We sell ready-to-fly toys through general retailers, and our buyers ask for a camera model that is safe to fly in a living room.
We need a palm-sized camera quadcopter with ducted rotors. It will fly with our existing 2.4 GHz remote, which is not part of this request.

1. Volume: 100,000 a year.
2. Size: it must fit a tray 195 x 165 x 75 mm, ready to fly.
3. Flying mass: no more than 170 g.
4. Flight: 9 minutes of hover from a 3.7 V rechargeable supply, at an average draw of 26 W.
5. Full throttle must lift at least 1.5 times the weight.
6. A 1080p camera must tilt from level to straight down by remote control within 1.5 seconds, and must stay where it is put.
7. It must hold height and place indoors without the pilot's help, and notice a light-coloured wall 0.6 m ahead.
8. Fingers must be kept off the rotors from above and from the sides. A push of 8 N from above must not reach a blade, and every fixing of the protection must hold a pull of 3 N.
9. The user changes the battery without tools, with a press of no more than 6 N. It charges in under 2 hours from 5 V over USB-C, with any plug body up to 12.35 x 6.5 mm.
10. A hand control on the craft must cut the motors even if the software hangs.
11. Users replace broken propellers themselves. One must not go on upside down.
12. Use is indoors and in calm, dry outdoor air, from 5 to 35 °C.
13. Cost aim: 35 US dollars ex works, without the remote.

---

**What the flight time asks of the rotors**

I start with energy. Nine minutes at 26 W is 3.9 Wh. A single 1,200 mAh lithium polymer cell holds 3.7 x 1.2 = 4.4 Wh, so with a tenth left in it the craft hovers for 9.2 minutes. That cell is 25 x 55 x 10 mm and weighs 27 g. Four small brushless motors add 29 g, and the other bought parts about 10 g. My mass budget is 147 g, which leaves 81 g for mouldings, boards and leads. The finished craft may reach 150 g, so I size the lift for that: 0.150 x 9.81 / 4 = 0.37 N per rotor.

A 59 mm propeller sweeps 27 cm². Its ideal hover power is 0.37 x √(0.37 / (2 x 1.2 x 0.00273)) = 2.8 W. I expect 2.3 mN m at 19,000 rpm in practice, or 4.6 W at the shaft and 18 W for all four. The 26 W then allows 70% for motors, bridges and electronics together. A 50 mm propeller would raise the draw to about 31 W and cut the flight to about 8 minutes. A 68 mm one would just fit the tray, but would make the ducts, the cages and their moulds larger. With 59 mm the craft should just reach the 9 minutes until the ribs still needed under the rotors are in, and a larger cell is to pay for those.

The motor is a 1403 outrunner, rated for 3 mN m with a peak of 4. Hover uses 2.3. Full throttle at 24,700 rpm takes 3.9, so there is no room for a coarser propeller. Lift goes with speed squared: (24.7 / 19)² = 1.7 times the weight. Two 1.5 x 4 x 2 mm ball bearings carry each shaft, and the propeller presses straight onto it.

**Where the body goes**

The rotors stand 97 mm apart across the craft and 71 mm fore and aft. The bores are 62 mm, so 35 mm stays free between left and right for a fuselage 33 mm wide. The alternative is a square of 71 mm with the body on top. That is narrower, but only 9 mm is left between the bores, and the 25 mm cell alone would cover 8 mm of each bore. Fore and aft, the 74.6 mm duct rings overlap by 3.6 mm and merge into one hollow wing.

The pack hangs under the rear half and balances the camera, servo and nose. It slides out rearward on three ledges a side, behind one latch. It also carries the two rear feet, so the craft does not stand level without it.

Each motor sits in a pod on three struts, 120 degrees apart. The one toward the waist is 5.4 mm wide instead of 2.7 and hides the three leads in a channel underneath. The blades droop so that their tips run in the narrowest part of the duct, with 1.5 mm of clearance.

**Tilting the camera in a narrow nose**

A servo on the tilt axis would be the simplest drive. But the camera drum is 19 mm wide and the servo 14.6 mm deep, which makes 33.6 mm before any wall, while the whole nose is 32.6 mm. So the servo lies behind the camera bay and turns the head one to one through a 1 mm steel wire link.

Crank and head arm are 5.5 mm long and swing 45 degrees either side of square to the link, so the lever is never under 3.9 mm. A bowed washer on each trunnion gives the head about 5 N mm of friction, so that it does not flop in the link's play. That asks 5 / 3.9 = 1.3 N of the link and 5 of the servo's 15 N mm. At 90 degrees a second the full travel takes one second. Pins in the cheeks stop the head 2 degrees outside its range.

A motorised second axis would steady the picture better, but the cost aim rules it out. Software steadies it instead.

**Keeping fingers out**

Two domed cages cover two rotors each. They are the same moulding, turned round, so one tool serves both. Glass-filled nylon keeps their bars stiff, and every ring lies nearly 6 mm or more above the blades.

A craft with parts this small is sold for children over three, whose fingertips I take as 8.6 mm thick. A single ring half-way to the rim would leave openings nearly 14 mm wide, and about 10 mm along the fuselage, where the cage has no rim. So two finer rings, 1 mm wide, run inside and outside it, and a disc covers the propeller's hub. The widest opening is 7 mm. The fingertip sinks 4.3 - √(4.3² - 3.5²) = 1.8 mm into it, while the bars are 2 mm deep. The outer ring also guards the place beside the tail, where the duct's lip drops to about 30 mm: only 6.5 mm stays open between the two. Two bars from the disc carry the rings beside the fuselage.

The dome is wider than the rotor, so the air passes these added bars at about 4.4 m/s instead of 7.6. Their 3.4 cm² per rotor take 0.6 x 4.4² x 0.00034 x 1.5 = 0.006 N, or 1.6% of the lift. That raises the hover's draw from 26 to about 26.6 W, and uses up the 0.2 minutes to spare.

Four clips hold each cage, and a peg locates it. The rim is slim and gives between the bars. With the nearest bar 18 mm away along the rim, the side clips would hold only about 2.3 N, while the end clips, 9 mm from one, should hold 4.3 N. By that measure 3 N needs a bar within 13 mm, so one meets the rim 4 mm from the middle of each side clip.

**Processes**

At 100,000 a year every plastic piece is injection moulded. Hull, shell and most others are ABS with 1.1 mm walls and about one degree of draft. Hull and shell part at z = 27 mm in the bores, so each half of a duct draws straight out of its mould. Propellers are unfilled nylon, for toughness in a strike. Hubs and crank are acetal, because they turn against other parts. The window is dark polycarbonate that passes infrared. The link is bent wire, and the foam pads are die-cut.

**Electronics and leads**

The flight board lies level in the fuselage on four rubber grommets, which keep the rotors' vibration from its motion sensor. It carries the radio, a barometer under foam and the four motor drives. A second board in the belly handles both cameras; the lower one watches the floor to hold place. Full throttle draws about 18 A, so the pack's connector has three blades per pole and a rating of 21 A.

The nose board has two lamps, an infrared emitter and a receiver. The window would reflect the emitter's light round the wall between the two, so a soft black sleeve runs from the board to the window.

The power button works a latch that cuts the bridges and supplies without the processor. The three neighbouring sockets at the front of the flight board have five, four and three ways, so their plugs cannot change places. The display's socket also has four ways, but lies 58 mm further aft.

**Assembly and service**

Motors, belly camera and video board go into the hull first. The camera head, servo, cheeks and nose board are built as a unit on one mount and screwed in next. The pack's plug and the flight board follow. The shell lies on its back with button, display and nose cover in place; the chassis is lowered into it, and ten screws go in from below. Two more screws hold the nose and hide behind the snap-in window. Propellers, cages and pack come last.

**Check against the brief**

- Volume: every plastic piece suits moulding at 100,000 a year; cavities and assembly times are still to be worked out.
- Size: met, at 173 x 149 x 67 mm over cages, bumpers and feet, against 195 x 165 x 75.
- Mass: not yet shown, as the 81 g for mouldings, boards and leads must still be summed from the model. The budget is 147 g; 150 g would leave 20 g of the 170 for the ribs below and what they bring with them.
- Hover for 9 minutes at 26 W: the draw is missed by my estimate, the time is to be tested. Both rest on the 70% efficiency. With the cages' bars I estimate 26.6 W, slightly over the 26, and 9.0 minutes. The ribs still needed below would bring that to about 8.4 minutes, so it will probably be missed once they are in. A larger cell won't cure the draw, by then 28.5 W: motor or propeller must become more efficient, or the buyer be asked for more than 26 W. Should the draw be 7.6 A, that is 28 W at 3.7 V, and 9 minutes take 95% of the cell.
- Lift of 1.5 times the weight: to be tested. I estimate 1.7 at 3.7 V and 1.6 at 3.55 V; an almost empty cell gives less, the cages' finer bars take 1.6% of it, and the ribs below about 4.8%. At 3.55 V that leaves 1.56 x 0.936 = 1.46, a miss, so the ribs call for a stronger motor.
- Camera: 1080p and the 90 degrees are met. One second of travel and the holding friction are to be tested. The existing remote's protocol, and its channel for the tilt, are still to be asked for.
- Holding height and place: to be tested. Wall at 0.6 m: to be tested; I expect about 0.7 m from a white one.
- Fingers off the rotors: met by the openings' size from above and from the sides, for children over three. At the outer sides the ducts' lips stand at z = 33 mm and the blades reach only about 32. Beside the tail 6.5 mm lies open between lip and outer ring, and from above 7 mm at most; neither passes an 8.6 mm fingertip. How far a pressed one spreads the 1 mm rings must be worked out; they may need more bars.
- Push of 8 N on a cage: to be tested; I estimate 10 N before a ring meets a blade. The weakest place is the outer ring beside the fuselage.
- Pull of 3 N on every fixing: to be tested. The end clips should hold 4.3 N at normal moisture, 9 mm from a bar, and the side clips at least about as much, as theirs is only 4 mm away.
- Battery: change without tools is met. The latch's press, about 4.5 N, is to be tested. The port takes the largest plug, at 12.8 x 6.8 mm. Charging at 1 A takes 1.2 hours plus the slow end of the charge; to be tested.
- Cut-off without software: provided in the circuit; to be tested.
- Propellers: met for upside down, as the hub's top has only a 1 mm vent, too narrow for the 1.5 mm shaft. Replacing one takes a fork to prise it off, which isn't in the model yet. The two hands are told apart only by a pip and a dimple, so a careless user can still swap them. That stays open until they differ in colour or fit.
- 5 to 35 °C: to be tested. The flight board may run 47 °C above the air in hover, so full throttle is for bursts only. In air of 35 °C that is 82 °C, and the barometer's limit is 85, so the board needs a better path for its heat. Nothing is sealed.
- Cost: not costed; parts, moulds and labour must be priced against the 35 dollars. One cage tool, a single tilt axis, ungeared rotors and snap fits serve it.

Two more weak spots remain. From below, only the struts stand between a finger and the blades. A child who catches the craft can be hurt there, so the hull needs ribs between the struts that keep a finger out. They would stand in air of 7.6 m/s, where bars cost (7.6 / 4.4)² = 3 times as much as in the cage, or about 0.6 minutes of hover for the same area. Their spacing, and a larger cell to pay for them, are still to be worked out. And the hull's skin is thin beside the ring screws' seats, about 0.5 mm, so those corners need a drop test.

I have yet to put the ribs below into the model that follows. It can't be released without them, because they keep fingers off the blades.

design.py (build123d, millimetres) builds the pieces and their assembly, and ends with product, the parts list, where each made piece names the folder of its shop programs. Its other words: bodies: what moves as one, the first standing still; joins: how the copies of a body hold; joints: a tree, each at 0 in the pose drawn; after: joints that move first; holds_by: the pair that keeps a setting, or hand, or load; stops: copies that meet at the end of a range; loops: pins that close a linkage; cables: drawn only; order: each copy with the way it comes from, and how far; show: about six seconds of the product at work; comes_out: pulls right out; limbs: a latch, tab or flap that bends as part of its piece; yearly: how many are made in a year; spec: the ratings, loads, sizes and flows of such a product; drives: what moves each axis; tools: tool points with their payload; balances: it walks, flies, swims or balances. Part 1 of 3:

FILE: design.py
"""Ducted camera quadcopter. X runs across it (+X is its left), Y toward the tail, Z up from the soles of its feet."""

import functools
import math

from build123d import *


# Mouldings
WALL = 1.1
DRAFT = 1
RIB_DRAFT = 0.6
GAP = 0.1

# Thread-forming screws and their bosses
SCREW_D = 1.4
SCREW_HEAD_D, SCREW_HEAD_H = 2.7, 1.15
PILOT_D, CLEAR_D, WELL_D, BOSS_D = 1.1, 1.6, 3, 3.3
PILOT_DEPTH = 3.8

# Rotors and ducts. Angles count from the outward direction, toward the waist.
ROTOR_X, ROTOR_Y = 48.5, 35.5
QUARTERS = [(1, -1), (-1, -1), (-1, 1), (1, 1)]  # front left, front right, rear right, rear left
BORE_R, DUCT_R, LIP_R = 31, 37.3, 36.6
SPLIT_Z = 27  # hull and shell meet here in the bores
LIP_Z, LIP_WIDTH = 33, 5.4
RIM_Z = LIP_Z - WALL - 0.05
DUCT_SKIN = [(32.6, 24.6), (34.2, 25.7), (36, 27.5), (37.05, 29.9), (DUCT_R, RIM_Z)]  # radius, height
DUCT_LINING = [(32.25, 25.8), (33.6, 26.6), (35.1, 28.1), (35.9, 30.1), (DUCT_R - WALL, RIM_Z)]
RING_SCREW_R, RING_SEAT_Z = 34.2, 26.8
RING_SCREWS = [(-1, -50), (-1, -116), (1, 50), (1, -116)]  # front or rear duct, angle
WING_SCREW_X, DOWEL_TOP_Z = 39, 30  # the shell's two bosses in the wings are also its dowels

# Deck round each bore: angle, height of the bore's edge, height of the lip, slope beyond it
SHOULDER = [(90, 30, 3, 0), (105, 29.7, 3, 0.07), (120, 29.3, 2.6, 0.32), (132, 29, 1.9, 0.55), (145, 28.8, 1.4, 0.72), (160, 28.7, 0.9, 0.85), (180, 28.7, 0.6, 0.9)]
FRONT_GUSSET = [SHOULDER[-1], (200, 28.8, 3, 0.3), (215, 29.2, 3.9, 0.01), (228, 29.7, 3.35, 0), (240, 30, 3, 0)]
REAR_GUSSET = [SHOULDER[-1], (200, 28.6, 0.6, 0.5), (215, 28.6, 0.9, 0.08), (222, 28.7, 1.2, 0.02), (231, 29.4, 2.3, 0), (240, 30, 3, 0)]
DECK_REACH = 53
BLEND = [(-12, 0.8), (-8, 2.6), (-4, 4), (0, 4.6), (4, 4.6), (8, 4.3), (12, 3.8), (16, 3.2), (20, 2.5), (24, 1.7), (28, 0.9)]  # between shoulder and flank: y, leg
GUSSET_Y = -61
BAY_X, BAY_Y = 16.4, -52  # the opening for cheeks and camera
TAIL_Y, TAIL_Z = 62.3, 29
TAIL_HORN = [(16, TAIL_Y), (19, 57.8)]

# Fuselage: y, half width at the lips' height, half width at the top, height of the top edge, height of the crown
FUSELAGE = [(-70, 13.5, 11.7, 65.6, 66.9), (-48, 15.1, 13, 63.9, 65.7), (-29, 16.2, 14, 61.8, 64), (-10, 16.6, 13.9, 59.9, 62.3),
            (10, 16.4, 13.2, 57.5, 59.9), (32, 15.4, 12.1, 54.4, 56.6), (48, 14.3, 11.1, 52.1, 54), (66, 13.1, 10, 49.5, 51.1)]
EDGE_R = 1.6
TAIL_SLOPE = 19
SEAM_Y = -29.6
SEAM = [(SEAM_Y, 70), (SEAM_Y, 61.8), (-11, 38.6), (-18, 35.4), (-26, 32.5)]  # y, z
SEAM_GAP = 0.3

# Nose
NOSE_Y, CHIN_Z = -69.5, 52
NOSE_BEVEL = (3.4, 3, 1.5)  # depth, width at the sides, height at the top
NOSE_APEX = (-56, 48)
WEB_Y = -66.5  # the window's seat
OPENING_LOW, OPENING_HIGH, OPENING_CROWN = (11, 53.1), (10.2, 63.9), 64.8  # half width, height
WINDOW_ROWS = [(53.1, -70.6, 8.6, 9), (56.7, -72.4, 8.1, 9.1), (64.9, -69.8, 9.1, 9.25)]  # height, y of its face, half width of its face and of its sides
NOSE_SCREW_X, NOSE_SCREW_Z, NOSE_BOARD_SCREW = 6.5, 59.5, (2.85, 56.6)
LAMP_X, LAMP_Z = 9.3, 55.2
SENSOR_HALF, SENSOR_Z, RECEIVER_AT, EMITTER_AT = 4.7, (53.4, 63.3), (-2.55, 59.2), (2.85, 60.2)
BAFFLE_X, BAFFLE_EDGE = (-0.25, 0.85), [(-69.8, 55.2), (-70.95, 56.7), (-68.55, 63.2)]  # its edge follows the inside of the window: y, z
SLEEVE_SIZE, SLEEVE_BORE, SLEEVE_DROP = (3.6, 3.7), (2.5, 1.8), 0.25  # round the emitter; its thick wall lies below, where the sloping window reflects
BAFFLE_GAP, SLEEVE_SQUEEZE = 0.2, 0.6  # the baffle ends short of the window, and the sleeve presses on it
NOSE_SEAT_Y = WEB_Y + 0.5  # the heads of the nose's screws lie here
HOOKS, HOOK_T, HOOK_BARB = [(2.4, 2.2, 1), (-2.4, 2.2, 1), (0, 4, -1)], 1.15, 0.5  # the window's hooks: x, width, up or down
TONGUE_X, TONGUE_Z, TONGUE_W, TONGUE_L, TONGUE_BARB = 9.4, 59.8, 3, 9.6, 0.8
KEEPER_Y, KEEPER_T = -22, 1.2  # the ribs under the shell's back, behind which the tongues catch

# Button, grilles and display
BUTTON_Y, BUTTON_Z, BUTTON_D, BUTTON_TILT = -23.2, 63.8, 10, 5
COLLAR_Z, COLLAR_PLAY, BUTTON_TRAVEL = 56, 0.3, 0.25
FLANGE_PLAY = 0.5  # over the flange, so that no stack of tolerances holds the switch down
FLANGE_D, FLANGE_T, FLANGE_Z = BUTTON_D + 1.8, 1, COLLAR_Z - FLANGE_PLAY
GRILLE_AT, GRILLE_YAW, GRILLE_LEAN = (14.4, 39.7, 36.1), 4, 8.4
GRILLE_L, GRILLE_H, GRILLE_T = 16.4, 8.4, 1.3
GRILLE_PLUG = (13.6, 5.2)
GRILLE_SLOTS, GRILLE_PITCH, GRILLE_SLOT_W = 5, 2.5, 1.2
DISPLAY_Z, DISPLAY_WINDOW, DISPLAY_SIZE = 41, (11, 5.5), (15, 9, 2)

# Underside of the hull
FLOOR_Z, FLOOR_FLAT_X, FLOOR_RISE = 23, 17.5, 2.3
BELLY_X, BELLY_FRONT_X, BELLY_CORNER_Y, BELLY_REAR_Y = 15.2, 11.8, -43, -9.2
BELLY_STEP_Y, BELLY_HIGH_Z, BELLY_LOW_Z = -33, 14.5, 11
FOOT_X, FRONT_FOOT_Y, REAR_FOOT_Y = 10.5, -19, 44.5
FOOT_ROOT, FOOT_SOLE = (3, 13), (2, 6)
BELLY_PANEL = (0, -49.8, 16.6, 3, 0.5)  # the sunk field in its sloping front, in plan
BELLY_VENTS = [(x, -38.5) for x in (-1.5, 1.5, 4.5, 7.5, -4.5, -7.5)]
BELLY_VENT = (1.2, 5)
FLOOR_SLOT = (30, 2, 26, 0.9)  # vents the mould where the melt meets: y, width, length, corner
FLOW_Y, FLOW_HOLE_D = -21, 7.2

# Pods and struts
POD_D, POD_LOW_Z, POD_TOP_Z, POD_BORE_D = 17.6, 15.3, 20.7, 15
ARM_ANGLE = 120
STRUT_W, STRUT_H, STRUT_TOP_Z = 2.7, 2.3, 26.7
ARM_W, ARM_ROOT_W, ARM_H, CHANNEL_W = 5.4, 10, 3, 3.2
LEAD_EXIT_R, LEAD_HOLE_R, LEAD_HOLE_L, LEAD_HOLE_W = 4.6, 35, 3.6, 7.6  # the motor's plug passes out of the pod and into the wing
PINCH_R, PINCH_GAP = (20, 28), 2.7  # ribs that keep the leads in the arm
HAND_MARK_D, HAND_MARK_H = 1, 0.3  # a pip on each clockwise propeller, and a dimple under its pod

# Motors of size 1403: three M1.4 on a 6.6 circle, 1.5 shaft
MOTOR_Z, MOTOR_PCD, MOTOR_SCREW_L, MOTOR_SEAT = 18.3, 6.6, 3, 1.2
BELL_D, BELL_LOW, BELL_TOP = 17.2, 2.7, 9.6
BELL_SPOKE_W, BELL_HOLES = 2.4, [(6.8, 0.9), (5.2, 0.6)]  # radius, diameter
SHAFT_D, SHAFT_L, KNURL_L, KNURL_TEETH = 1.5, 3.2, 2.6, 10
STATOR_D, STATOR_LOW, STATOR_H, TEETH, MAGNETS, AIR_GAP = 14, 4, 3, 9, 12, 0.2
BEARING_D, BEARING_H, BEARING_LEVELS = 4, 2, (0.9, 5.8)

# Propellers
PROP_Z, PROP_D, BLADES = MOTOR_Z + BELL_TOP, 59, 3
HUB_D, HUB_H, HUB_VENT_D = 9.3, 4.1, 1
HUB_SKIRT_Z = 0.8  # room for the fork that prises it off
PROP_PRESS = 0.04  # on the tips of the shaft's knurl
# The blades droop, so that their tips run in the duct's throat: radius, chord, rise, thickness, height
BLADE = [(3.2, 3.4, 1.7, 1.1, 2.2), (7, 5.4, 2.6, 1, 2.2), (12, 7.8, 3.4, 0.9, 2.2), (18, 8.4, 3.1, 0.8, 1.8), (24, 7.4, 2.2, 0.75, 1.2), (27.6, 6, 1.6, 0.75, 0.8), (PROP_D / 2 - 0.1, 4.4, 1.1, 0.75, 0.6)]
BLADE_CAMBER, BLADE_EDGE = 0.06, 0.35  # as shares of the chord and of the thickness

# Cages
CAGE_R, CAGE_TOP_Z, CAGE_EDGE_Z, CAGE_T = 37.9, 42.5, 33.9, 2
CAGE_RIM_R, SKIRT_Z = 36.2, RIM_Z + 0.05
BAR_W, CAGE_RING_R = 1.5, 21.8
CAGE_START = -122.5
SPOKES = [((-1.5, -0.4), -121.3), ((3.6, -0.8), -37.5), ((3.6, 1.6), 55.2), ((-1.5, 1), 92)]  # root beside the axis, angle at the rim
CAGE_HUB = (1, 0.4, 5.6, 4.6)  # x, y, length, width
FINE_RINGS, FINE_W, HUB_COVER_R = (29.8, 13.6), 1, 6.2  # they leave no opening over 7 wide
CAGE_BARS = [(0, 29.4, 141), (0, 29.4, 190), (22, 37, -16)]  # from radius, to radius, angle; the last one backs the side clip
BRIDGE_X, BRIDGE_W = (46.5, 63.5), 3.4
PEG_X, STUD_X, PEG_D, PEG_L = 50.6, 58.4, 1.6, 2.2
CLIP_ANGLES, CLIP_W, CLIP_T, CLIP_Z = (-107, -10), 8.5, 0.9, 28.9
CATCH_W, CATCH_Z, CATCH_PLAY, BARB = 3, 30.15, 0.15, 1  # the barb lies 0.8 under the duct's skin

# Camera head and its tilt drive
TILT_Y, TILT_Z, TILT_RANGE = -63, 39, 90
DRUM_R, DRUM_HALF, HEAD_WALL = 10.5, 9.5, 1.2
BARREL_R, BARREL_REACH = 8.2, 10.8
BEZEL_D, BEZEL_T, LENS_D, GLASS_D = 13.2, 1.1, 7, 6
CHIN_W, CHIN_DROP = 9.6, 9.5
MODULE_W, MODULE_T, MODULE_LENS_L, MODULE_REACH = 8.5, 2.6, 3.6, 6
NEST_PLAY, NEST_L, NEST_H = 0.1, 6, 1.7  # two walls that clock each module
HEAD_BOSS = (6.2, 4.9)
HUB_DISC_D, HUB_DISC_T, HUB_KEY, TRUNNION_D, TRUNNION_PLAY = 17.4, 1.2, 4.6, 3, 0.1
WASHER_D, WASHER_T, WASHER_FREE, WASHER_FITTED = 6.4, 0.12, 0.8, 0.5  # a bowed washer on each trunnion presses with 5 N, which holds the head with 5 N mm
CRANK_R, CRANK_ANGLE, CRANK_X, LINK_X, LINK_D, LINK_LEG, LINK_BEND = 5.5, 225, (10, 11.9), 13.3, 1, 3.6, 1.5
CRANK_T, EYE_D = CRANK_X[1] - CRANK_X[0], LINK_D + 0.05
STOP_R, STOP_D, STOP_SPAN = 5.8, 1.8, TILT_RANGE  # the pin's play in its slot puts each stop 2 degrees outside the range
SERVO_Y, SERVO_BODY, SERVO_END, SERVO_X, SERVO_EAR_X, SERVO_SHAFT_D = -43, (8.2, 16), 4, (-6, 8.6), 5.5, 2.9
SERVO_COLLAR_D = 4
SERVO_SCREWS = [(SERVO_Y, TILT_Z - SERVO_END - 1.7), (SERVO_Y, TILT_Z - SERVO_END + SERVO_BODY[1] + 1.7)]

# Cheeks
CHEEK_IN, CHEEK_MID, CHEEK_OUT = 11, 14, 16.3
CHEEK_FRONT_Y, CHEEK_REAR_Y, CHEEK_REAR_Z, CHEEK_LOW_Z = -75.2, -36.4, 35.2, 24
CHEEK_BEVEL, CHEEK_RIM_Y, CHEEK_POCKET_R = 2.3, -48.4, 8.4
CHEEK_CREASE = [(-72, 39), (-36, 28.5)]
CHEEK_POCKETS = [[(-60, 38), (-60, 46.6, 0.6), (-56.4, 46.6, 1), (-52.4, 44, 0.6), (-52.4, 38)], [(-66, 35), (-66, 25.5, 1), (-53.5, 25.5, 0.6), (-53.5, 35)]]
CHEEK_SCREW, CHEEK_PEG, CHEEK_PEG_D = (-50.2, 29.9), (-50.2, 41.8), 2
PAD_X, PAD_DEPTH, PAD_PROUD, PAD_ENDS = (12.1, 15.6), 1.5, 0.25, ((-65.2, 49.5), (-68.5, 22.5))

# Camera mount
MOUNT_T, MOUNT_REAR_Y, MOUNT_ROOF_Z = 1.3, -30.6, 51.9
MOUNT_SCREW_X, MOUNT_SCREW_Y = 12.3, -33
FLEX_SLOT_W, FLEX_Z, FLEX_DROP_Y, FLEX_SLOT_Z = 8.8, (31.4, 47.5), -47.2, -7  # the flex is 6 wide, and its plug 8 x 1.3

# Boards
FLIGHT_Z, FLIGHT_T, FLIGHT_HALF, FLIGHT_Y, FLIGHT_CORNER = 32, 1, 14, (-27.5, 44), 1.5
FLIGHT_WAIST = (24, 12.7)  # it narrows behind this y, to this half width
FLIGHT_HOLES = [(x * 11, -24) for x in (1, -1)] + [(x * 9.6, 40.6) for x in (1, -1)]
GROMMET_D, GROMMET_NECK, GROMMET_LIP, GROMMET_SQUEEZE = 4, 3, 1, 0.25  # each lip as fitted, and what it has given
SHOULDER_D, SHOULDER_L = 2, FLIGHT_T + 2 * GROMMET_LIP
SWITCH_SIZE, PLUNGER_D, PLUNGER_H = (4.2, 3.2, 1.7), 2, 0.8
BARO_AT, BARO_SIZE, BARO_FOAM = (7.5, 33.5), (2, 2.5, 1), (7, 7, 3, 1)  # the foam: length, width, thickness, corner
VIDEO_Z, VIDEO_T, VIDEO_HALF, VIDEO_Y = 20, 0.8, 8.8, (-48.3, -13)
VIDEO_WING = (-21.8, 12.8)  # it widens behind this y, to this half width
VIDEO_HOLES = [(-6.3, -44.5), (9.4, -17)]
NOSE_BOARD_Y, NOSE_BOARD_T, NOSE_BOARD_HALF, NOSE_BOARD_Z = -63, 1, 10.6, (52.8, 63.2)
CHARGE_Z, CHARGE_T, CHARGE_HALF, CHARGE_Y, CHARGE_RIB_X = 4.6, 0.8, 12.2, (-1.2, 19.5), 8
PROBE_AT, PROBE_SIZE, PROBE_HOLES, PROBE_PITCH = (0, 16), (3.5, 2, 0.8), (-10.2, 15.4), 1.27  # the cell's thermistor
DRIVE_Y, PHASE_X, PHASE_PITCH, PHASE_H = 7.5, 8, 1.5, 2  # the motors' sockets
SUPPLY_HOLES, ANTENNA_AT = [(-9, 17.4), (-4, 17.4)], (-10.6, 31)  # plus lies toward -X in the pack, in the plug and on the flight board
SOCKET_Y, SOCKETS_X, DISPLAY_SOCKET_Y, SOCKET_H = -18.2, {"video": -8.9, "nose": 0, "servo": 8.4}, 40, 2.9
SOCKET_PITCH, SOCKET_WAYS = 1, {"video": 5, "nose": 4, "servo": 3}  # JST SH; each of the three neighbours takes only its own plug
FRONT_FLEX_Y, FLOW_FLEX_Y, VIDEO_SOCKET, WIFI_AT = -26.5, -19, (-9.2, -17.4), (6.2, -44.4)
NOSE_SOCKET = (-5.2, 55.45)
PACK_WIRE_X, PACK_WIRE_Y = (-7.6, -3.7, 0.2, 4.1), 0.7  # cell plus, socket plus, socket minus, cell minus
CHARGE_RIB_Y = PACK_WIRE_Y + 1.8  # the ribs under the charge board begin behind these leads' solder joints

# Pack
PACK_HALF, PACK_Y = 13.9, (-2.9, 62.6)
PACK_SOLE = [(PACK_Y[0], 2.2), (14, 2.6), (PACK_Y[1], 8)]  # y, z
PACK_PANEL, PACK_PANEL_DEPTH, PANEL_SLOTS, PANEL_PITCH, PANEL_SLOT = (0, 8.7, 17.2, 7.6, 0.8), 0.3, 6, 2.6, (1, 4.6, 0.45)  # the vented field in its front
LID_Z, LID_HALF, RAIL_PLAY = 21.7, 15, 0.2
LEDGE_Y, LEDGE_L, LEDGE_T = (5, 30, 55), 11, 1.5
RAMP_L, LEDGE_RAMP, LID_RAMP = 3, 0.8, 0.5  # lead-ins at the rear of each ledge and under the lid's nose
WELD_RIDGE, WELD_Y = 0.3, (0, 60)
LATCH_W, LATCH_ROOT_Y, LATCH_Y, LATCH_BARB, LATCH_TAB_Y, LATCH_SLOT = 17, 43, 59.5, 1.2, 66, 1.2
LATCH_BARB_W, LATCH_TAB_W, LATCH_ROOT_T, LATCH_T, LATCH_PLAY, LATCH_DROP = 6.4, 12, 2.1, 1.6, 0.5, 1.8
PACK_VENTS, PACK_VENT = (-4.5, -1.5, 1.5), (1.2, 8)
CELL_SIZE, CELL_Y, CELL_Z, CELL_TILT = (25, 55, 10), 33.2, 9.6, 1.2  # it lies nose up, over the charge board and under the latch
CELL_RIBS, CELL_STOP_X, CELL_STOP_W, CELL_STOP_T = (20.5, 36, 52), 10.2, 4.2, 1.3
CELL_FOAM, CELL_FOAM_Y = (18, 20, 2.5, 1.5), 18
CELL_SHIELD = (25, 8, 1, 1)  # foam between the cell and the charge board
PORT_Y, PORT_WINDOW = 7.2, (12.8, 6.8)  # takes the largest USB Type-C plug, 12.35 x 6.5
USB_SIZE = (7, 8.94, 3.26)  # USB Type-C receptacle
CONTACT_HALF, CONTACT_Z, CONTACT_DEPTH, CONTACTS, BLADE_PITCH, BLADE_L = 6.5, (14.5, 20.3), 5, 6, 2, 4
PLUG_SEAT_Z, PLUG_SCREW_X = 27, 9


def across(axis, level, way=1):
    """The plane square to an axis at that level, looking along the axis or against it."""
    normal = Vector(*(way * (axis == name) for name in "xyz"))
    return Plane(origin=normal * (way * level), x_dir=(0, 1, 0) if axis == "x" else (1, 0, 0), z_dir=normal)


def spot(axis, level, u, v):
    """The point at that level of an axis; u and v are the other two coordinates, in the order x, y, z."""
    return Vector(*{"x": (level, u, v), "y": (u, level, v), "z": (u, v, level)}[axis])


def profile(axis, level, corners, way=1):
    """A sketch through corners (u, v) or (u, v, radius), square to an axis."""
    plane = across(axis, level, way)
    flat = [plane.to_local_coords(spot(axis, level, *corner[:2])) for corner in corners]
    turning = sum(a.X * b.Y - b.X * a.Y for a, b in zip(flat, flat[1:] + flat[:1]))
    with BuildSketch(plane) as sketch:
        Polygon(*[(p.X, p.Y) for p in flat[::1 if turning > 0 else -1]], align=None)
        for point, corner in zip(flat, corners):
            if len(corner) > 2 and corner[2]:
                fillet(sketch.vertices().sort_by_distance(point)[0], corner[2])
    return sketch.sketch


def pad(axis, corners, start, end, draft=0):
    """A profile extruded along an axis from start to end, narrowing by the draft."""
    with BuildPart() as part:
        extrude(profile(axis, start, corners, 1 if end > start else -1), amount=abs(end - start), taper=draft)
    return part.part


def pin(axis, at, diameter, start, end, draft=RIB_DRAFT):
    """A round boss or core pin along an axis, of that diameter at its start."""
    plane = across(axis, start, 1 if end > start else -1)
    plane.origin = spot(axis, start, *at)
    length = abs(end - start)
    with BuildPart(plane) as part:
        if draft:
            Cone(diameter / 2, diameter / 2 - length * slope(draft), length, align=STANDING)
        else:
            Cylinder(diameter / 2, length, align=STANDING)
    return part.part


def pilot(axis, at, mouth, way, depth=PILOT_DEPTH):
    """The cored hole for a thread-forming screw, with its lead-in."""
    return [pin(axis, at, PILOT_D, mouth, mouth + way * depth, 0), pin(axis, at, PILOT_D + 0.5, mouth, mouth + way * 0.3, 45)]


def span(u0, u1, v0, v1, radius=0):
    return [(u0, v0, radius), (u1, v0, radius), (u1, v1, radius), (u0, v1, radius)]


def around(u, v, width, height, radius=0):
    return span(u - width / 2, u + width / 2, v - height / 2, v + height / 2, radius)


def both(corners):
    """Half an outline, completed by its mirror image."""
    return [*corners, *((-c[0], *c[1:]) for c in corners[::-1])]


def slope(angle):
    return math.tan(math.radians(angle))


def polar(radius, angle, centre=(0, 0)):
    return centre[0] + radius * math.cos(math.radians(angle)), centre[1] + radius * math.sin(math.radians(angle))


def by_duct(side, end, radius, angle):
    """A place in plan, given about the axis of one duct."""
    u, v = polar(radius, angle)
    return side * (ROTOR_X + u), end * (ROTOR_Y - v)


def duct_frame(side, end, angle, z=0):
    """The frame on a duct's axis whose X points along that angle."""
    u, v = polar(1, angle)
    return Location(Plane((side * ROTOR_X, end * ROTOR_Y, z), x_dir=(side * u, -end * v, 0), z_dir=(0, 0, 1)))


def eased(rows, at):
    """The row at that place, on curves through the rows that level out at both ends and never overshoot."""
    rates = [[(v - u) / (b[0] - a[0]) for u, v in zip(a, b)] for a, b in zip(rows, rows[1:])]
    level = [0] * len(rows[0])
    slopes = [level, *([2 * p * q / (p + q) if p * q > 0 else 0 for p, q in zip(a, b)] for a, b in zip(rates, rates[1:])), level]
    k = max(i for i in range(len(rows) - 1) if rows[i][0] <= at)
    h = rows[k + 1][0] - rows[k][0]
    t = (at - rows[k][0]) / h
    return [(1 + 2 * t) * (1 - t) ** 2 * a + t * (1 - t) ** 2 * h * p + t * t * (3 - 2 * t) * b + t * t * (t - 1) * h * q
            for a, b, p, q in zip(rows[k], rows[k + 1], slopes[k], slopes[k + 1])][1:]


STANDING = (Align.CENTER, Align.CENTER, Align.MIN)
SIDES = (1, -1)
FAR = 100


def fuselage_section(y, waist, top, edge, crown, inset=0, low=TAIL_Z):
    """Leaning flanks under a crowned back."""
    foot = waist + (waist - top) * (LIP_Z - low) / (edge - LIP_Z) - inset
    top, edge, crown = top - inset * 0.9, edge - inset * 0.85, crown - inset
    with BuildSketch(across("y", y, -1)) as sketch:
        with BuildLine():
            Polyline((top, edge), (foot, low), (-foot, low), (-top, edge))
            ThreePointArc((-top, edge), (0, crown), (top, edge))
        make_face()
        fillet(sketch.vertices().group_by(Axis.Y)[-1], max(EDGE_R - max(inset, 0), 0.4))
    return sketch.sketch


def tail_plane(inset=0):
    """The sloping tail face; its Z points out of the craft."""
    out = Vector(0, *polar(1, TAIL_SLOPE))
    return Plane(Vector(0, TAIL_Y, TAIL_Z) - out * inset, x_dir=(-1, 0, 0), z_dir=out)


@functools.cache
def fuselage(inset=0):
    """The upper body from nose to tail, or with an inset the room in it."""
    with BuildPart() as part:
        loft([fuselage_section(*row, inset, TAIL_Z - 4 * bool(inset)) for row in FUSELAGE])
        split(bisect_by=tail_plane(inset), keep=Keep.BOTTOM)
        if not inset:
            tail = part.faces().sort_by_distance(tail_plane().from_local_coords((0, 12, 1)))[0]
            fillet([edge for edge in tail.edges() if edge.center().Z > TAIL_Z + 1], 0.9)
    return part.part


def deck_height(radius, edge, lip, rise, inset=0):
    left = max(1 - (radius - BORE_R - GAP) / LIP_WIDTH, 0)
    return edge + lip * (1 - left ** 2) + rise * (radius - BORE_R - GAP) - inset * math.hypot(1, rise + 2 * lip * left / LIP_WIDTH)


def deck_section(angle, edge, lip, rise, inset, reach=DECK_REACH):
    """A radial cut through the deck: the bore's wall, the lip that flares from it, and the slope toward the fuselage."""
    start, low = BORE_R + GAP + inset, SPLIT_Z - inset
    height = functools.partial(deck_height, edge=edge, lip=lip, rise=rise, inset=inset)
    radii = [start, *(BORE_R + step for step in (2, 2.9, 3.8, 4.7, 5.5, 6.4, 8, 11, 16)), reach]
    with BuildSketch(Plane(origin=(0, 0, 0), x_dir=(*polar(1, angle), 0), z_dir=(*polar(1, angle - 90), 0))) as sketch:
        with BuildLine():
            add(Edge.make_spline([Vector(r, height(r)) for r in radii], parameters=radii))
            Polyline((reach, height(reach)), (reach, low), (start - GAP, low), (start, height(start)))
        make_face()
    return sketch.sketch


def deck_sector(rows, inset):
    count = round((rows[-1][0] - rows[0][0]) / 6)
    angles = [rows[0][0] + (rows[-1][0] - rows[0][0]) * k / count for k in range(count + 1)]
    with BuildPart() as part:
        loft([deck_section(angle, *eased(rows, angle), inset) for angle in angles])
    return part.part


@functools.cache
def deck(inset=0):
    """Lips, shoulder and gussets of the left side as one solid, or with an inset the room under them."""
    with BuildPart() as shared:
        revolve(deck_section(*FRONT_GUSSET[-1], inset), Axis.Z, 360 + SHOULDER[0][0] - FRONT_GUSSET[-1][0])
        add(deck_sector(SHOULDER, inset))
    ducts = []
    for gusset in (FRONT_GUSSET, REAR_GUSSET):
        with BuildPart() as duct:
            with Locations((ROTOR_X, -ROTOR_Y)):
                add([shared.part, deck_sector(gusset, inset)])
            add(pad("z", span(11 - inset, FAR, -FAR, 0), 0, FAR), mode=Mode.INTERSECT)
        ducts.append(duct.part)
    with BuildPart() as part:
        add(ducts[0])
        mirror(ducts[1], about=Plane.XZ)
    return part.part


def blend():
    """The cove between the left shoulder and the flank."""
    def on_deck(x, y):
        u, v = x - ROTOR_X, ROTOR_Y - math.hypot(y, 1.5)
        return Vector(x, deck_height(math.hypot(u, v), *eased(SHOULDER, math.degrees(math.atan2(v, u)))))

    def on_flank(y, z):
        waist, top, edge, _ = eased(FUSELAGE, y)
        return Vector(waist - (waist - top) * (z - LIP_Z) / (edge - LIP_Z), z)

    sections = []
    for y, leg in BLEND:
        root = on_flank(y, on_deck(BAY_X, y).Y)
        high, low = on_flank(y, root.Y + leg) - (0.25, 0), on_deck(root.X + leg * 0.9, y) - (0.1, 0.25)
        with BuildSketch(across("y", y, -1)) as section:
            with BuildLine():
                Bezier(high, root + Vector(0.3, 0.15) * min(leg / 2 - 0.6, 1), low)
                Polyline(low, root - (1.5, 1.5), high)
            make_face()
        sections.append(section.sketch)
    with BuildPart() as part:
        loft(sections)
    return part.part


def pan_outline(inset=0):
    """The flat middle of the craft in plan: gussets, wings and the opening for the camera."""
    (horn_x, horn_y), (notch_x, notch_y) = TAIL_HORN
    return both([(BAY_X + inset, BAY_Y + inset), (BAY_X + inset, GUSSET_Y + inset), (29, GUSSET_Y + inset), (ROTOR_X, -ROTOR_Y), (ROTOR_X + 6 - inset, 0),
                 (ROTOR_X, ROTOR_Y), (29, notch_y - inset), (notch_x - inset / 2, notch_y - inset), (horn_x - inset / 2, horn_y - inset, 1.5 - inset)])


def nose_line(gap):
    """The nose cover's side in y and z, from the top of its seam round to the rear edge of the cheek, grown by the gap."""
    return [*((y + gap * (1.6 if k == 2 else k < 2), z - gap * (k > 1) / 3) for k, (y, z) in enumerate(SEAM)), (CHEEK_REAR_Y + GAP, 30.7 - gap / 3)]


GRILLE_PLACES = [Location((side * GRILLE_AT[0], *GRILLE_AT[1:]), (0, 0, side * (90 + GRILLE_YAW))) * Rotation(90 - GRILLE_LEAN, 0, 0) for side in SIDES]
DISPLAY_PLACE = Location(tail_plane(WALL)) * Location((0, (DISPLAY_Z - TAIL_Z) / math.cos(math.radians(TAIL_SLOPE)), 0))
SHELL_SCREWS = [by_duct(side, end, RING_SCREW_R, angle) for side in SIDES for end, angle in RING_SCREWS] + [(side * WING_SCREW_X, 0) for side in SIDES]
SHELL_BOSS_Z = RING_SEAT_Z + WALL
CLIP_FRAMES = [duct_frame(side, end, angle) for side, end in QUARTERS for angle in CLIP_ANGLES]


def nose_notch():
    """The shell's opening for the nose cover, which spares the button's collar."""
    with BuildPart() as part:
        add(pad("x", [*nose_line(SEAM_GAP), (-40, 30.5), (-40, 70)], -BAY_X - 0.6, BAY_X + 0.6))
        add(pad("z", span(-BUTTON_D * 0.75, BUTTON_D * 0.75, SEAM_Y - 1.4, 0), SEAM[1][1] + 0.2, 0), mode=Mode.SUBTRACT)
    return part.part


def grille_window():
    return pad("z", around(0, 0, GRILLE_PLUG[0] + 0.35, GRILLE_PLUG[1] + 0.35, 0.9), 0.3, -WALL - 0.4, 9)


def display_window():
    return pad("y", around(0, DISPLAY_Z, *DISPLAY_WINDOW, 1), TAIL_Y - 2, TAIL_Y - 8, DRAFT)


def make_shell():
    """The silver upper half: duct lips, shoulders and the back behind the seam."""
    with BuildPart() as wing:
        with BuildSketch() as plan:
            add(profile("z", 0, pan_outline()))
            with BuildSketch():
                with Locations((ROTOR_X, ROTOR_Y), (ROTOR_X, -ROTOR_Y)):
                    Circle(DUCT_R)
                caged = by_duct(1, -1, DUCT_R, CAGE_START - 0.4)
                Polygon((ROTOR_X, -ROTOR_Y), caged, (caged[0], -FAR), (FAR, -FAR), (FAR, FAR), (caged[0], FAR), (caged[0], -caged[1]), (ROTOR_X, ROTOR_Y), align=None, mode=Mode.SUBTRACT)
            with Locations((ROTOR_X, ROTOR_Y), (ROTOR_X, -ROTOR_Y)):
                Circle(LIP_R)
            fillet(plan.vertices().sort_by_distance((21, GUSSET_Y, 0))[0], 5)
            fillet(plan.vertices().sort_by_distance(TAIL_HORN[1])[0], 2.5)
        extrude(amount=FAR)
        add(deck(), mode=Mode.INTERSECT)
    with BuildPart() as part:
        add(fuselage())
        add([wing.part, wing.part.mirror(Plane.YZ)])
        add([blend(), blend().mirror(Plane.YZ)])
        add(fuselage(WALL) - pin("z", (0, BUTTON_Y), BUTTON_D + 2.2, BUTTON_Z, COLLAR_Z), mode=Mode.SUBTRACT)  # leaves a collar that guides the button
        bosses = [pin("z", at, BOSS_D - 0.45, LIP_Z + 2, SHELL_BOSS_Z) for at in SHELL_SCREWS if at[0] > 0]
        under = deck(WALL) - [pad("z", span(0, 13.4, TAIL_Y - 4, FAR), 0, FAR), *bosses]
        add([under, under.mirror(Plane.YZ), pad("z", span(-13.5, 13.5, TAIL_Y - 5, FAR), 0, TAIL_Z)], mode=Mode.SUBTRACT)
        # Opening for the nose cover and the cheeks
        add(nose_notch(), mode=Mode.SUBTRACT)
        add(pad("z", span(-BAY_X, BAY_X, -FAR, CHEEK_REAR_Y + GAP), 0, FAR), mode=Mode.SUBTRACT)
        # Button hole, with a keyway in its collar
        add(pin("z", (0, BUTTON_Y), BUTTON_D + COLLAR_PLAY, FLANGE_Z, BUTTON_Z + 1), mode=Mode.SUBTRACT)
        add(pad("z", around(0, BUTTON_Y + BUTTON_D / 2 + 0.5, 1.5, 2.4), COLLAR_Z - 1, COLLAR_Z + 1.8), mode=Mode.SUBTRACT)
        add([pad("z", span(side * (TONGUE_X - TONGUE_W / 2), side * (TONGUE_X + TONGUE_W / 2), KEEPER_Y - KEEPER_T, KEEPER_Y), TONGUE_Z + 1.9, TONGUE_Z + GAP) for side in SIDES])
        # Windows for the grilles and the charge display
        with Locations(*GRILLE_PLACES):
            add(grille_window(), mode=Mode.SUBTRACT)
        add(display_window(), mode=Mode.SUBTRACT)
        # Pilots for the screws
        add([hole for at in SHELL_SCREWS for hole in pilot("z", at, SHELL_BOSS_Z, 1, 3.4)], mode=Mode.SUBTRACT)
        # Flats on the lips, past which the cages' barbs slide, and sockets for their pegs
        with Locations(*CLIP_FRAMES):
            add(pad("z", span(DUCT_R - BARB + 0.05, CAGE_R, -CATCH_W / 2 - 0.3, CATCH_W / 2 + 0.3), SPLIT_Z, LIP_Z + 1), mode=Mode.SUBTRACT)
        pegs = [(side * PEG_X, 0) for side in SIDES]
        add([pin("z", at, PEG_D + 1.8, RIM_Z + 0.5, LIP_Z - PEG_L - 0.3) for at in pegs])
        add([pin("z", at, PEG_D + 0.15, LIP_Z + 1, LIP_Z - PEG_L - 1, 0) for at in pegs], mode=Mode.SUBTRACT)
    return part.part


def duct_dish(points, foot):
    with BuildPart() as part:
        with BuildSketch(Plane.XZ):
            with BuildLine():
                Spline(*points)
                Polyline(points[-1], *foot, points[0])
            make_face()
        revolve(axis=Axis.Z)
    return part.part


def underside(inset=0):
    """All that lies below the hull's floor, which rises gently toward the tips of the ducts."""
    low = FLOOR_Z + inset
    return pad("y", both([(FLOOR_FLAT_X, low), (FAR, low + (FAR - FLOOR_FLAT_X) * slope(FLOOR_RISE)), (FAR, 0)]), -FAR, FAR)


def pan(inset=0):
    with BuildPart() as part:
        add(pad("z", pan_outline(inset), RIM_Z + inset, FLOOR_Z - 1, RIB_DRAFT))
        add(pad("x", [(BAY_Y + 0.5, FLOOR_Z - 0.2 + inset), (GUSSET_Y - 2, SPLIT_Z + 0.4 + inset), (GUSSET_Y - 2, 0), (BAY_Y + 0.5, 0)], -FAR, FAR), mode=Mode.SUBTRACT)
        add(underside(inset), mode=Mode.SUBTRACT)
    return part.part


def belly(inset=0):
    front, rear, corner = BAY_Y + 0.1 + inset, BELLY_REAR_Y - inset, 2.5 - inset
    with BuildPart() as part:
        add(pad("z", both([(BELLY_FRONT_X - inset / 2, front, corner), (BELLY_X - inset, BELLY_CORNER_Y, 8), (BELLY_X - inset, rear, corner)]), FLOOR_Z + 0.3 + inset, BELLY_LOW_Z + inset, 2))
        fillet(part.faces().sort_by(Axis.Z)[0].edges(), 1.6 - inset)
        step = BELLY_STEP_Y + inset / 2
        chin = pad("x", [(front - 1, FLOOR_Z + inset / 2), (front + 4.6, BELLY_HIGH_Z + inset, 3 - inset), (step, BELLY_HIGH_Z + inset, 1 + inset), (step + 3.5, BELLY_LOW_Z - 1 + inset), (front - 1, 0)], -FAR, FAR)
        add(chin, mode=Mode.SUBTRACT)
        if not inset:
            add(chin.moved(Location((0, 0, 0.4))) & pad("z", around(*BELLY_PANEL), 0, FLOOR_Z), mode=Mode.SUBTRACT)
    return part.part


def foot(x, y, top):
    with BuildPart() as part:
        loft([profile("z", 0, around(x, y, *FOOT_SOLE, 0.8)), profile("z", top, around(x, y, *FOOT_ROOT, 1.2))])
    return part.part


def strut_top(radius):
    """Struts and arms climb from the pod to the duct."""
    return POD_TOP_Z + (STRUT_TOP_Z - POD_TOP_Z) * (radius - POD_D / 2) / (BORE_R - POD_D / 2)


def strut_side(top, bottom, start=5, end=BORE_R + 1):
    return pad("y", [(start, strut_top(start) - top), (end, strut_top(end) - top), (end, strut_top(end) - bottom), (start, strut_top(start) - bottom)], -10, 10)


def channel():
    """The way for the motor's leads under the arm, from the pod up through the wing."""
    with BuildPart() as part:
        add(strut_side(WALL + 0.1, 8, POD_BORE_D / 2 - 1, BORE_R + 0.2))
        add(pad("z", span(BORE_R, LEAD_HOLE_R, -10, 10), FLOOR_Z - 4, strut_top(BORE_R) - WALL - 0.1))
        add(pad("z", span(0, FAR, -CHANNEL_W / 2, CHANNEL_W / 2), 0, FAR), mode=Mode.INTERSECT)
        add([pad("z", around(radius, side * PINCH_GAP, 1.2, PINCH_GAP, 0.5), 0, FAR) for radius in PINCH_R for side in SIDES], mode=Mode.SUBTRACT)
        add(pad("z", span(LEAD_EXIT_R, POD_D / 2 + 0.4, -LEAD_HOLE_W / 2, LEAD_HOLE_W / 2, 0.6), 0, FAR) & strut_side(WALL + 0.1, 8, 0))
        add(pad("z", around(LEAD_HOLE_R, 0, LEAD_HOLE_L, LEAD_HOLE_W, 0.6), FLOOR_Z - 1, SPLIT_Z))
    return part.part


MOTOR_HOLES = [polar(MOTOR_PCD / 2, angle) for angle in (60, 180, 300)]


@functools.cache
def pod(hand):
    """A motor's pod with two struts and the arm, which lies along X."""
    with BuildPart() as part:
        add(pin("z", (0, 0), POD_D, POD_TOP_Z, POD_LOW_Z, 2), rotation=(0, 0, 180))
        fillet(part.edges().sort_by(Axis.Z)[0], 1.2)
        with BuildPart(mode=Mode.PRIVATE) as strut:
            add(strut_side(0, STRUT_H))
            add(pad("z", span(0, FAR, -STRUT_W / 2, STRUT_W / 2), 0, FAR), mode=Mode.INTERSECT)
            fillet(strut.edges().filter_by(lambda edge: edge.length > 20).group_by(Axis.Z)[0], 0.7)
        with PolarLocations(0, 2, 120, 240):
            add(strut.part)
        with BuildPart(mode=Mode.PRIVATE) as arm:
            half = [(5, ARM_ROOT_W / 2 + 1), (17, ARM_W / 2, 20), (FAR, ARM_W / 2)]
            add(pad("z", [*half, *((c[0], -c[1], *c[2:]) for c in half[::-1])], 0, FAR))
            add(pad("z", around(14.6, hand * 3.5, 2.4, 3, 0.9), 0, FAR))  # lug
            add(strut_side(0, ARM_H), mode=Mode.INTERSECT)
            hollow = [(POD_D / 2 + 0.2, 3.6, 0.5), (15.5, CHANNEL_W / 2 - 0.3)]
            add(pad("z", [*hollow, *((c[0], -c[1], *c[2:]) for c in hollow[::-1])], 0, FAR) & strut_side(WALL + 0.1, 8), mode=Mode.SUBTRACT)
        add(arm.part)
        # Cup for the motor's base, with three seats
        with BuildPart(mode=Mode.PRIVATE) as cup:
            add(pin("z", (0, 0), POD_BORE_D + 0.1, POD_TOP_Z + 1, POD_LOW_Z + WALL), rotation=(0, 0, 180))
            add([pin("z", at, 5.2, POD_LOW_Z, MOTOR_Z) for at in MOTOR_HOLES] + [pin("z", (0, 0), 4.4, POD_LOW_Z, MOTOR_Z)], mode=Mode.SUBTRACT)
        add(cup.part, mode=Mode.SUBTRACT)
        add([pin("z", at, WELL_D, POD_LOW_Z, MOTOR_Z - MOTOR_SEAT) for at in MOTOR_HOLES], mode=Mode.SUBTRACT)
        add([pin("z", at, CLEAR_D, POD_LOW_Z, POD_TOP_Z, 0) for at in MOTOR_HOLES], mode=Mode.SUBTRACT)
        if hand > 0:
            add(pin("z", (0, 0), HAND_MARK_D, POD_LOW_Z, POD_LOW_Z + HAND_MARK_H, 20), mode=Mode.SUBTRACT)
    return part.part


ARM_FRAMES = [duct_frame(side, end, ARM_ANGLE) for side, end in QUARTERS]
RAIL_X, LEDGE_X = LID_HALF + RAIL_PLAY, PACK_HALF + RAIL_PLAY
LEDGE_Z = (LID_Z - GAP - LEDGE_T, LID_Z - GAP)
FLOW_Z = BELLY_LOW_Z + MODULE_LENS_L + 0.3
SOCKET_FACE_Y = PACK_Y[0] - 0.9
PLUG_Y = SOCKET_FACE_Y - CONTACT_DEPTH / 2
MOUNT_SEAT_Z = SPLIT_Z + MOUNT_SCREW_X * slope(RIB_DRAFT)
TAIL_RAMP = [(12.9, TAIL_Z - 0.05), (13.2, 28.4), (19, 28.35), (22.5, 28.9), (29.9, RIM_Z)]  # the hull's rim drops with the rear gussets


def rim_reliefs():
    """The hull's rim is lower under the cheeks and at the tail."""
    return [pad("z", span(-BAY_X - 1.8, BAY_X + 1.8, GUSSET_Y + WALL + 0.2, BAY_Y + 3), FAR, SPLIT_Z), pad("y", both([*TAIL_RAMP, (TAIL_RAMP[-1][0], FAR)]), TAIL_Y - 12, TAIL_Y + 9)]


def ledge_top(y, more=0):
    """A ledge's top in y and z, from its front end to the foot of its ramp; more runs it on past both."""
    end = y + LEDGE_L / 2
    return [(y - LEDGE_L / 2 - more, LEDGE_Z[1]), (end - RAMP_L, LEDGE_Z[1]), (end + more, LEDGE_Z[1] - LEDGE_RAMP * (1 + more / RAMP_L))]


def ledge_windows():
    """The openings through which the mould reaches the ledges."""
    tops, high = [ledge_top(y, 0.4) for y in LEDGE_Y], FLOOR_Z + WALL + 1
    return [pad("x", [*top, (top[-1][0], high), (top[0][0], high)], side * (LEDGE_X - 0.5), side * RAIL_X) for side in SIDES for top in tops]


def module_nest(foot):
    """The walls on two sides of a camera module whose shoulder lies on z = 0, with a lead-in; they stand on z = foot."""
    near, far = (MODULE_W + NEST_PLAY) / 2, (MODULE_W + NEST_PLAY) / 2 + WALL
    with BuildPart() as part:
        add(pad("z", around(0, 0, 2 * far, NEST_L), foot, NEST_H, RIB_DRAFT))
        add(pad("y", both([(near, 0), (near, NEST_H - 0.5), (near + 0.3, NEST_H)]), -NEST_L, NEST_L), mode=Mode.SUBTRACT)
    return part.part

def make_hull():
    """The dark lower half: duct rings, pods on their struts, wings, belly with the front feet, and the rails for the pack."""
    axes = [(side * ROTOR_X, end * ROTOR_Y) for side, end in QUARTERS]
    with BuildPart() as room:
        add(pan(WALL))
        add([pin("z", at, 2 * (BORE_R + WALL) + 0.4, FLOOR_Z, SPLIT_Z + 1, DRAFT) for at in axes], mode=Mode.SUBTRACT)
        with Locations(*axes):
            add(duct_dish(DUCT_LINING, [(DUCT_R - WALL, RIM_Z + WALL), (0, RIM_Z + WALL), (0, SPLIT_Z), (BORE_R + WALL, SPLIT_Z)]))
        add(underside(WALL), mode=Mode.SUBTRACT)
        add(belly(WALL))
    with BuildPart() as part:
        with Locations(*axes):
            add(duct_dish(DUCT_SKIN, [(0, RIM_Z), (0, FLOOR_Z - 1), (BORE_R + 1.2, FLOOR_Z - 1)]))
        add(underside(), mode=Mode.SUBTRACT)
        add([pan(), belly()])
        add([foot(side * FOOT_X, FRONT_FOOT_Y, BELLY_LOW_Z + 0.5) for side in SIDES])
        add(room.part, mode=Mode.SUBTRACT)
        add([pin("z", at, 2 * BORE_R + 0.2, FLOOR_Z - 1, SPLIT_Z + 0.7, DRAFT) for at in axes], mode=Mode.SUBTRACT)
        add(rim_reliefs(), mode=Mode.SUBTRACT)
        # Pods, and the ways for the motors' leads
        add([frame * pod(-side * end) for frame, (side, end) in zip(ARM_FRAMES, QUARTERS)])
        with Locations(*ARM_FRAMES):
            add(channel(), mode=Mode.SUBTRACT)
        # Seats for the shell's screws
        add([pin("z", at, WELL_D + 2.2, FLOOR_Z + 1.5, DOWEL_TOP_Z) for at in SHELL_SCREWS[-2:]])
        add([pin("z", at, BOSS_D + 0.7, DOWEL_TOP_Z, DOWEL_TOP_Z - 0.9, 30) for at in SHELL_SCREWS[-2:]], mode=Mode.SUBTRACT)
        with Locations(*[duct_frame(side, end, angle) for side in SIDES for end, angle in RING_SCREWS]):
            inner = BORE_R + WALL + 0.15  # clears the shell's wall
            add(pad("y", [(BORE_R + WALL / 2, 25.4), (34, 26.1), (35.7, SHELL_BOSS_Z), (inner, SHELL_BOSS_Z), (inner, SPLIT_Z), (BORE_R + WALL / 2, SPLIT_Z)], -2.5, 2.5))
        add([pin("z", at, WELL_D + 0.1, FLOOR_Z, RING_SEAT_Z) for at in SHELL_SCREWS], mode=Mode.SUBTRACT)
        add([pin("z", at, CLEAR_D, FLOOR_Z, SHELL_BOSS_Z + 0.2, 0) for at in SHELL_SCREWS], mode=Mode.SUBTRACT)
        add([pin("z", at, BOSS_D - 0.2, RIM_Z + 1, SHELL_BOSS_Z) for at in SHELL_SCREWS], mode=Mode.SUBTRACT)
        # Notches that the cages' clips catch in, each backed by a pad inside the wall
        with Locations(*CLIP_FRAMES):
            add(pad("y", [(DUCT_R - BARB - 1, 28), (DUCT_R - BARB - 1, RIM_Z - 0.6), (DUCT_R - 0.6, RIM_Z - 0.6), (DUCT_R - 0.9, 29)], -CATCH_W / 2 - 1.3, CATCH_W / 2 + 1.3))
            add(pad("z", span(DUCT_R - BARB, CAGE_R, -CATCH_W / 2 - 0.3, CATCH_W / 2 + 0.3), SPLIT_Z, CATCH_Z + CATCH_PLAY), mode=Mode.SUBTRACT)
        # Rails, ledges and latch window for the pack
        for side in SIDES:
            add(pad("z", span(side * RAIL_X, side * (RAIL_X + WALL), BELLY_REAR_Y + 1, TAIL_Y - 1), FLOOR_Z + 0.3, LEDGE_Z[0]))
            add([pad("x", [*ledge_top(y), (y + LEDGE_L / 2, LEDGE_Z[0]), (y - LEDGE_L / 2, LEDGE_Z[0])], side * LEDGE_X, side * (RAIL_X + 0.5)) for y in LEDGE_Y])
        add(ledge_windows(), mode=Mode.SUBTRACT)
        add(pad("z", span(-LATCH_BARB_W / 2 - 0.3, LATCH_BARB_W / 2 + 0.3, LATCH_Y - 4, LATCH_Y + LATCH_PLAY), FLOOR_Z - 1, FLOOR_Z + 2), mode=Mode.SUBTRACT)
        add(pad("z", around(0, *FLOOR_SLOT), FLOOR_Z - 1, FLOOR_Z + 2), mode=Mode.SUBTRACT)
        # Posts for the boards, the mount and the pack's plug
        posts = [*((at, BELLY_LOW_Z + 0.5 if at[1] < 0 else FLOOR_Z + 0.5, FLIGHT_Z - GROMMET_LIP) for at in FLIGHT_HOLES),
                 *((at, BELLY_LOW_Z + 0.5 if at[1] > BELLY_STEP_Y else BELLY_HIGH_Z + 0.5, VIDEO_Z) for at in VIDEO_HOLES),
                 *(((side * MOUNT_SCREW_X, MOUNT_SCREW_Y), BELLY_HIGH_Z + 0.7, MOUNT_SEAT_Z) for side in SIDES),
                 *(((side * PLUG_SCREW_X, PLUG_Y), FLOOR_Z + 0.5, PLUG_SEAT_Z) for side in SIDES)]
        add([pin("z", at, BOSS_D + 2 * (top - low) * slope(RIB_DRAFT), low, top) for at, low, top in posts])
        ties = [(MOUNT_SCREW_X, MOUNT_SCREW_Y, BELLY_HIGH_Z), (*FLIGHT_HOLES[0], BELLY_LOW_Z)]
        add([pad("z", span(side * (x + 0.6), side * (BELLY_X - 0.7), y - 1.1, y + 1.1), low + 0.8, FLOOR_Z + 0.8, RIB_DRAFT) for side in SIDES for x, y, low in ties])
        add([hole for at, low, top in posts for hole in pilot("z", at, top, -1, min(PILOT_DEPTH, top - low))], mode=Mode.SUBTRACT)
        add(pad("z", span(-CONTACT_HALF - 0.15, CONTACT_HALF + 0.15, BELLY_REAR_Y + 0.1, SOCKET_FACE_Y + BLADE_L + 0.4, 0.3), FLOOR_Z, PLUG_SEAT_Z), mode=Mode.SUBTRACT)
        # Seat for the belly camera, and vents under the video board
        add([pin("z", (0, FLOW_Y), FLOW_HOLE_D + 2.2, BELLY_LOW_Z + 0.5, FLOW_Z), Location((0, FLOW_Y, FLOW_Z)) * module_nest(BELLY_LOW_Z + 0.5 - FLOW_Z)])
        add(pin("z", (0, FLOW_Y), FLOW_HOLE_D + 0.1, FLOW_Z + 0.7, BELLY_LOW_Z - 1), mode=Mode.SUBTRACT)
        add([pad("z", around(*at, *BELLY_VENT, 0.5), BELLY_HIGH_Z - 1, BELLY_HIGH_Z + WALL + 0.5) for at in BELLY_VENTS], mode=Mode.SUBTRACT)
    return part.part


def opening(y, inset=0):
    """The nose's opening, for the window and the two light guides."""
    (low_x, low_z), (high_x, high_z) = OPENING_LOW, OPENING_HIGH
    with BuildSketch(across("y", y, -1)) as sketch:
        with BuildLine():
            Polyline((high_x - inset, high_z - inset), (low_x - inset, low_z + inset), (inset - low_x, low_z + inset), (inset - high_x, high_z - inset))
            ThreePointArc((inset - high_x, high_z - inset), (0, OPENING_CROWN - inset), (high_x - inset, high_z - inset))
        make_face()
        fillet(sketch.vertices(), 0.8 - inset)
    return sketch.sketch


NOSE_SIDE = [*nose_line(0), (CHEEK_REAR_Y + GAP, CHEEK_REAR_Z + GAP), (NOSE_APEX[0], NOSE_APEX[1] + 0.15), (WEB_Y + WALL + 0.2, CHIN_Z), (NOSE_Y, CHIN_Z), (NOSE_Y, 70)]


def nose_bevel():
    """What the bevel round the window takes off the nose."""
    (_, waist, top, edge, crown), (depth, side, drop) = FUSELAGE[0], NOSE_BEVEL
    with BuildPart() as part:
        add(pad("y", span(-20, 20, 40, 70), NOSE_Y - 1, NOSE_Y + 1.4 * depth))
        loft([fuselage_section(NOSE_Y + t * depth, waist - side * (0.9 - t), top - side * (0.7 - t * 0.8), edge - drop * (1 - t), crown - drop * (1.1 - t)) for t in (-0.5, 1.5)], ruled=True, mode=Mode.SUBTRACT)
    return part.part


def baffle():
    """The wall between the infrared emitter and its receiver, out to the window."""
    low, high = BAFFLE_EDGE[0][1], BAFFLE_EDGE[-1][1]
    with BuildPart() as part:
        add(pad("y", span(*BAFFLE_X, low, high), WEB_Y, NOSE_Y - 2, RIB_DRAFT))
        add(pad("x", [(WEB_Y, low), *BAFFLE_EDGE, (WEB_Y, high)], -SENSOR_HALF, SENSOR_HALF), mode=Mode.INTERSECT)
    return part.part


def web_openings():
    """The window's recess, and the openings behind it for sensor, lamps and screws."""
    through = (WEB_Y, WEB_Y + WALL + 0.3)
    with BuildPart() as part:
        extrude(opening(WEB_Y), amount=6)
        add(pad("y", span(-SENSOR_HALF, SENSOR_HALF, LAMP_Z, SENSOR_Z[1], 0.6), *through))
        add(pad("y", span(-LAMP_X - 1.2, LAMP_X + 1.2, SENSOR_Z[0], LAMP_Z + 1.7, 0.6), *through))  # one slot for both lamps leaves the sill free to spring
        add([pin("y", (side * NOSE_SCREW_X, NOSE_SCREW_Z), d, WEB_Y, end, 0) for side in SIDES for d, end in ((CLEAR_D, NOSE_BOARD_Y), (WELL_D, NOSE_SEAT_Y))])
        add([pad("y", span(*BAFFLE_X, BAFFLE_EDGE[0][1], 70), *through), baffle()], mode=Mode.SUBTRACT)
    return part.part


def make_nose_cover():
    """The silver cover ahead of the seam, with the bevelled frame of the window."""
    with BuildPart() as room:
        add(fuselage(WALL))
        add(pad("x", [(WEB_Y + WALL - 0.05, CHIN_Z - 1), (WEB_Y + WALL + 0.1, 67), (-FAR, 67), (-FAR, CHIN_Z - 1)], -20, 20), mode=Mode.SUBTRACT)
        # Ribs that bear on the nose board, with a lead-in at their feet
        face = NOSE_BOARD_Y - NOSE_BOARD_T + 0.08
        with BuildPart(mode=Mode.SUBTRACT):
            add([pad("z", span(side * NOSE_SCREW_X - 1.8, side * NOSE_SCREW_X + 1.8, WEB_Y, face), 67, NOSE_SCREW_Z - 2.2, RIB_DRAFT) for side in SIDES])
            add(pad("x", [(face, NOSE_SCREW_Z - 0.9), (face - 1, NOSE_SCREW_Z - 2.3), (face, NOSE_SCREW_Z - 2.3)], -20, 20), mode=Mode.SUBTRACT)
        add(pad("z", span(*BAFFLE_X, WEB_Y, face - 0.2), 67, BAFFLE_EDGE[0][1] + 0.2, RIB_DRAFT), mode=Mode.SUBTRACT)
    with BuildPart() as part:
        add(fuselage())
        add(pad("x", NOSE_SIDE, -20, 20), mode=Mode.INTERSECT)
        add([nose_bevel(), room.part], mode=Mode.SUBTRACT)
        add(web_openings(), mode=Mode.SUBTRACT)
        add(baffle())
        # Tongues that slide under the shell and snap behind its ribs
        catch, tip = KEEPER_Y + GAP, SEAM_Y + TONGUE_L
        tongue = [(SEAM_Y - 3, TONGUE_Z + 2.7), (SEAM_Y, TONGUE_Z + 2.7), (SEAM_Y, TONGUE_Z), (catch, TONGUE_Z), (catch, TONGUE_Z + TONGUE_BARB), (catch + 0.3, TONGUE_Z + TONGUE_BARB),
                  (tip, TONGUE_Z - 0.2), (tip, TONGUE_Z - WALL), (SEAM_Y - 1.3, TONGUE_Z - WALL)]
        add([pad("x", tongue, side * TONGUE_X - TONGUE_W / 2, side * TONGUE_X + TONGUE_W / 2) for side in SIDES])
    return part.part


def window_wedge(inset):
    rows = [(z + inset * (1 - k), y + inset * 1.1, half - inset, side - inset) for k, (z, y, half, side) in enumerate(WINDOW_ROWS)]
    with BuildPart() as part:
        loft([profile("z", z, both([(half, y), (side - 0.03, NOSE_Y + inset * 1.1), (side, WEB_Y + inset)])) for z, y, half, side in rows], ruled=True)
        extrude(opening(WEB_Y + 2, min(inset + 0.05, 0.6)).moved(Location((0, 0, -inset / 2))), amount=10, taper=DRAFT, mode=Mode.INTERSECT)
    return part.part


def window_hook(x, width, way):
    """An upper hook for way 1, the lower for -1. The sill under the window springs aside for it, and is eased down to uncover the nose's screws."""
    edge, back, tip = SENSOR_Z[way > 0] - way * GAP, WEB_Y + WALL + 0.2 + way * 0.05, NOSE_BOARD_Y - NOSE_BOARD_T - 0.2
    side = [(WEB_Y, 0), (back, 0), (back, HOOK_BARB), (back + 0.25, HOOK_BARB), (tip, -0.05), (tip, -HOOK_T), (WEB_Y, -HOOK_T)]
    with BuildPart() as part:
        add(pad("y", span(x - width / 2 - 0.2, x + width / 2 + 0.2, edge - way * (HOOK_T + 0.2), edge + way * 3), NOSE_Y - 4, WEB_Y, DRAFT))
        add(window_wedge(0), mode=Mode.INTERSECT)
        add(pad("x", [(y, edge + way * up) for y, up in side], x - width / 2, x + width / 2))
    return part.part


def make_window():
    """The dark, faceted window that passes infrared."""
    with BuildPart() as part:
        add(window_wedge(0))
        add(window_wedge(1.15), mode=Mode.SUBTRACT)
        add([window_hook(*hook) for hook in HOOKS])
    return part.part


def make_emitter_sleeve():
    """The soft black tube from the nose board to the window, which keeps the emitter's light off the receiver; at its free length."""
    (x, z), board = EMITTER_AT, NOSE_BOARD_Y - NOSE_BOARD_T
    mouth = [(y - BAFFLE_GAP - SLEEVE_SQUEEZE, level) for y, level in BAFFLE_EDGE[1:]]
    with BuildPart() as part:
        add(pad("y", around(x, z - SLEEVE_DROP, *SLEEVE_SIZE, 0.8), board, NOSE_Y - 3))
        add(pad("x", [*mouth, *((board, level) for _, level in mouth[::-1])], 0, SENSOR_HALF), mode=Mode.INTERSECT)
        add(pad("y", around(x, z, *SLEEVE_BORE, 0.5), board, NOSE_Y - 3), mode=Mode.SUBTRACT)
    return part.part
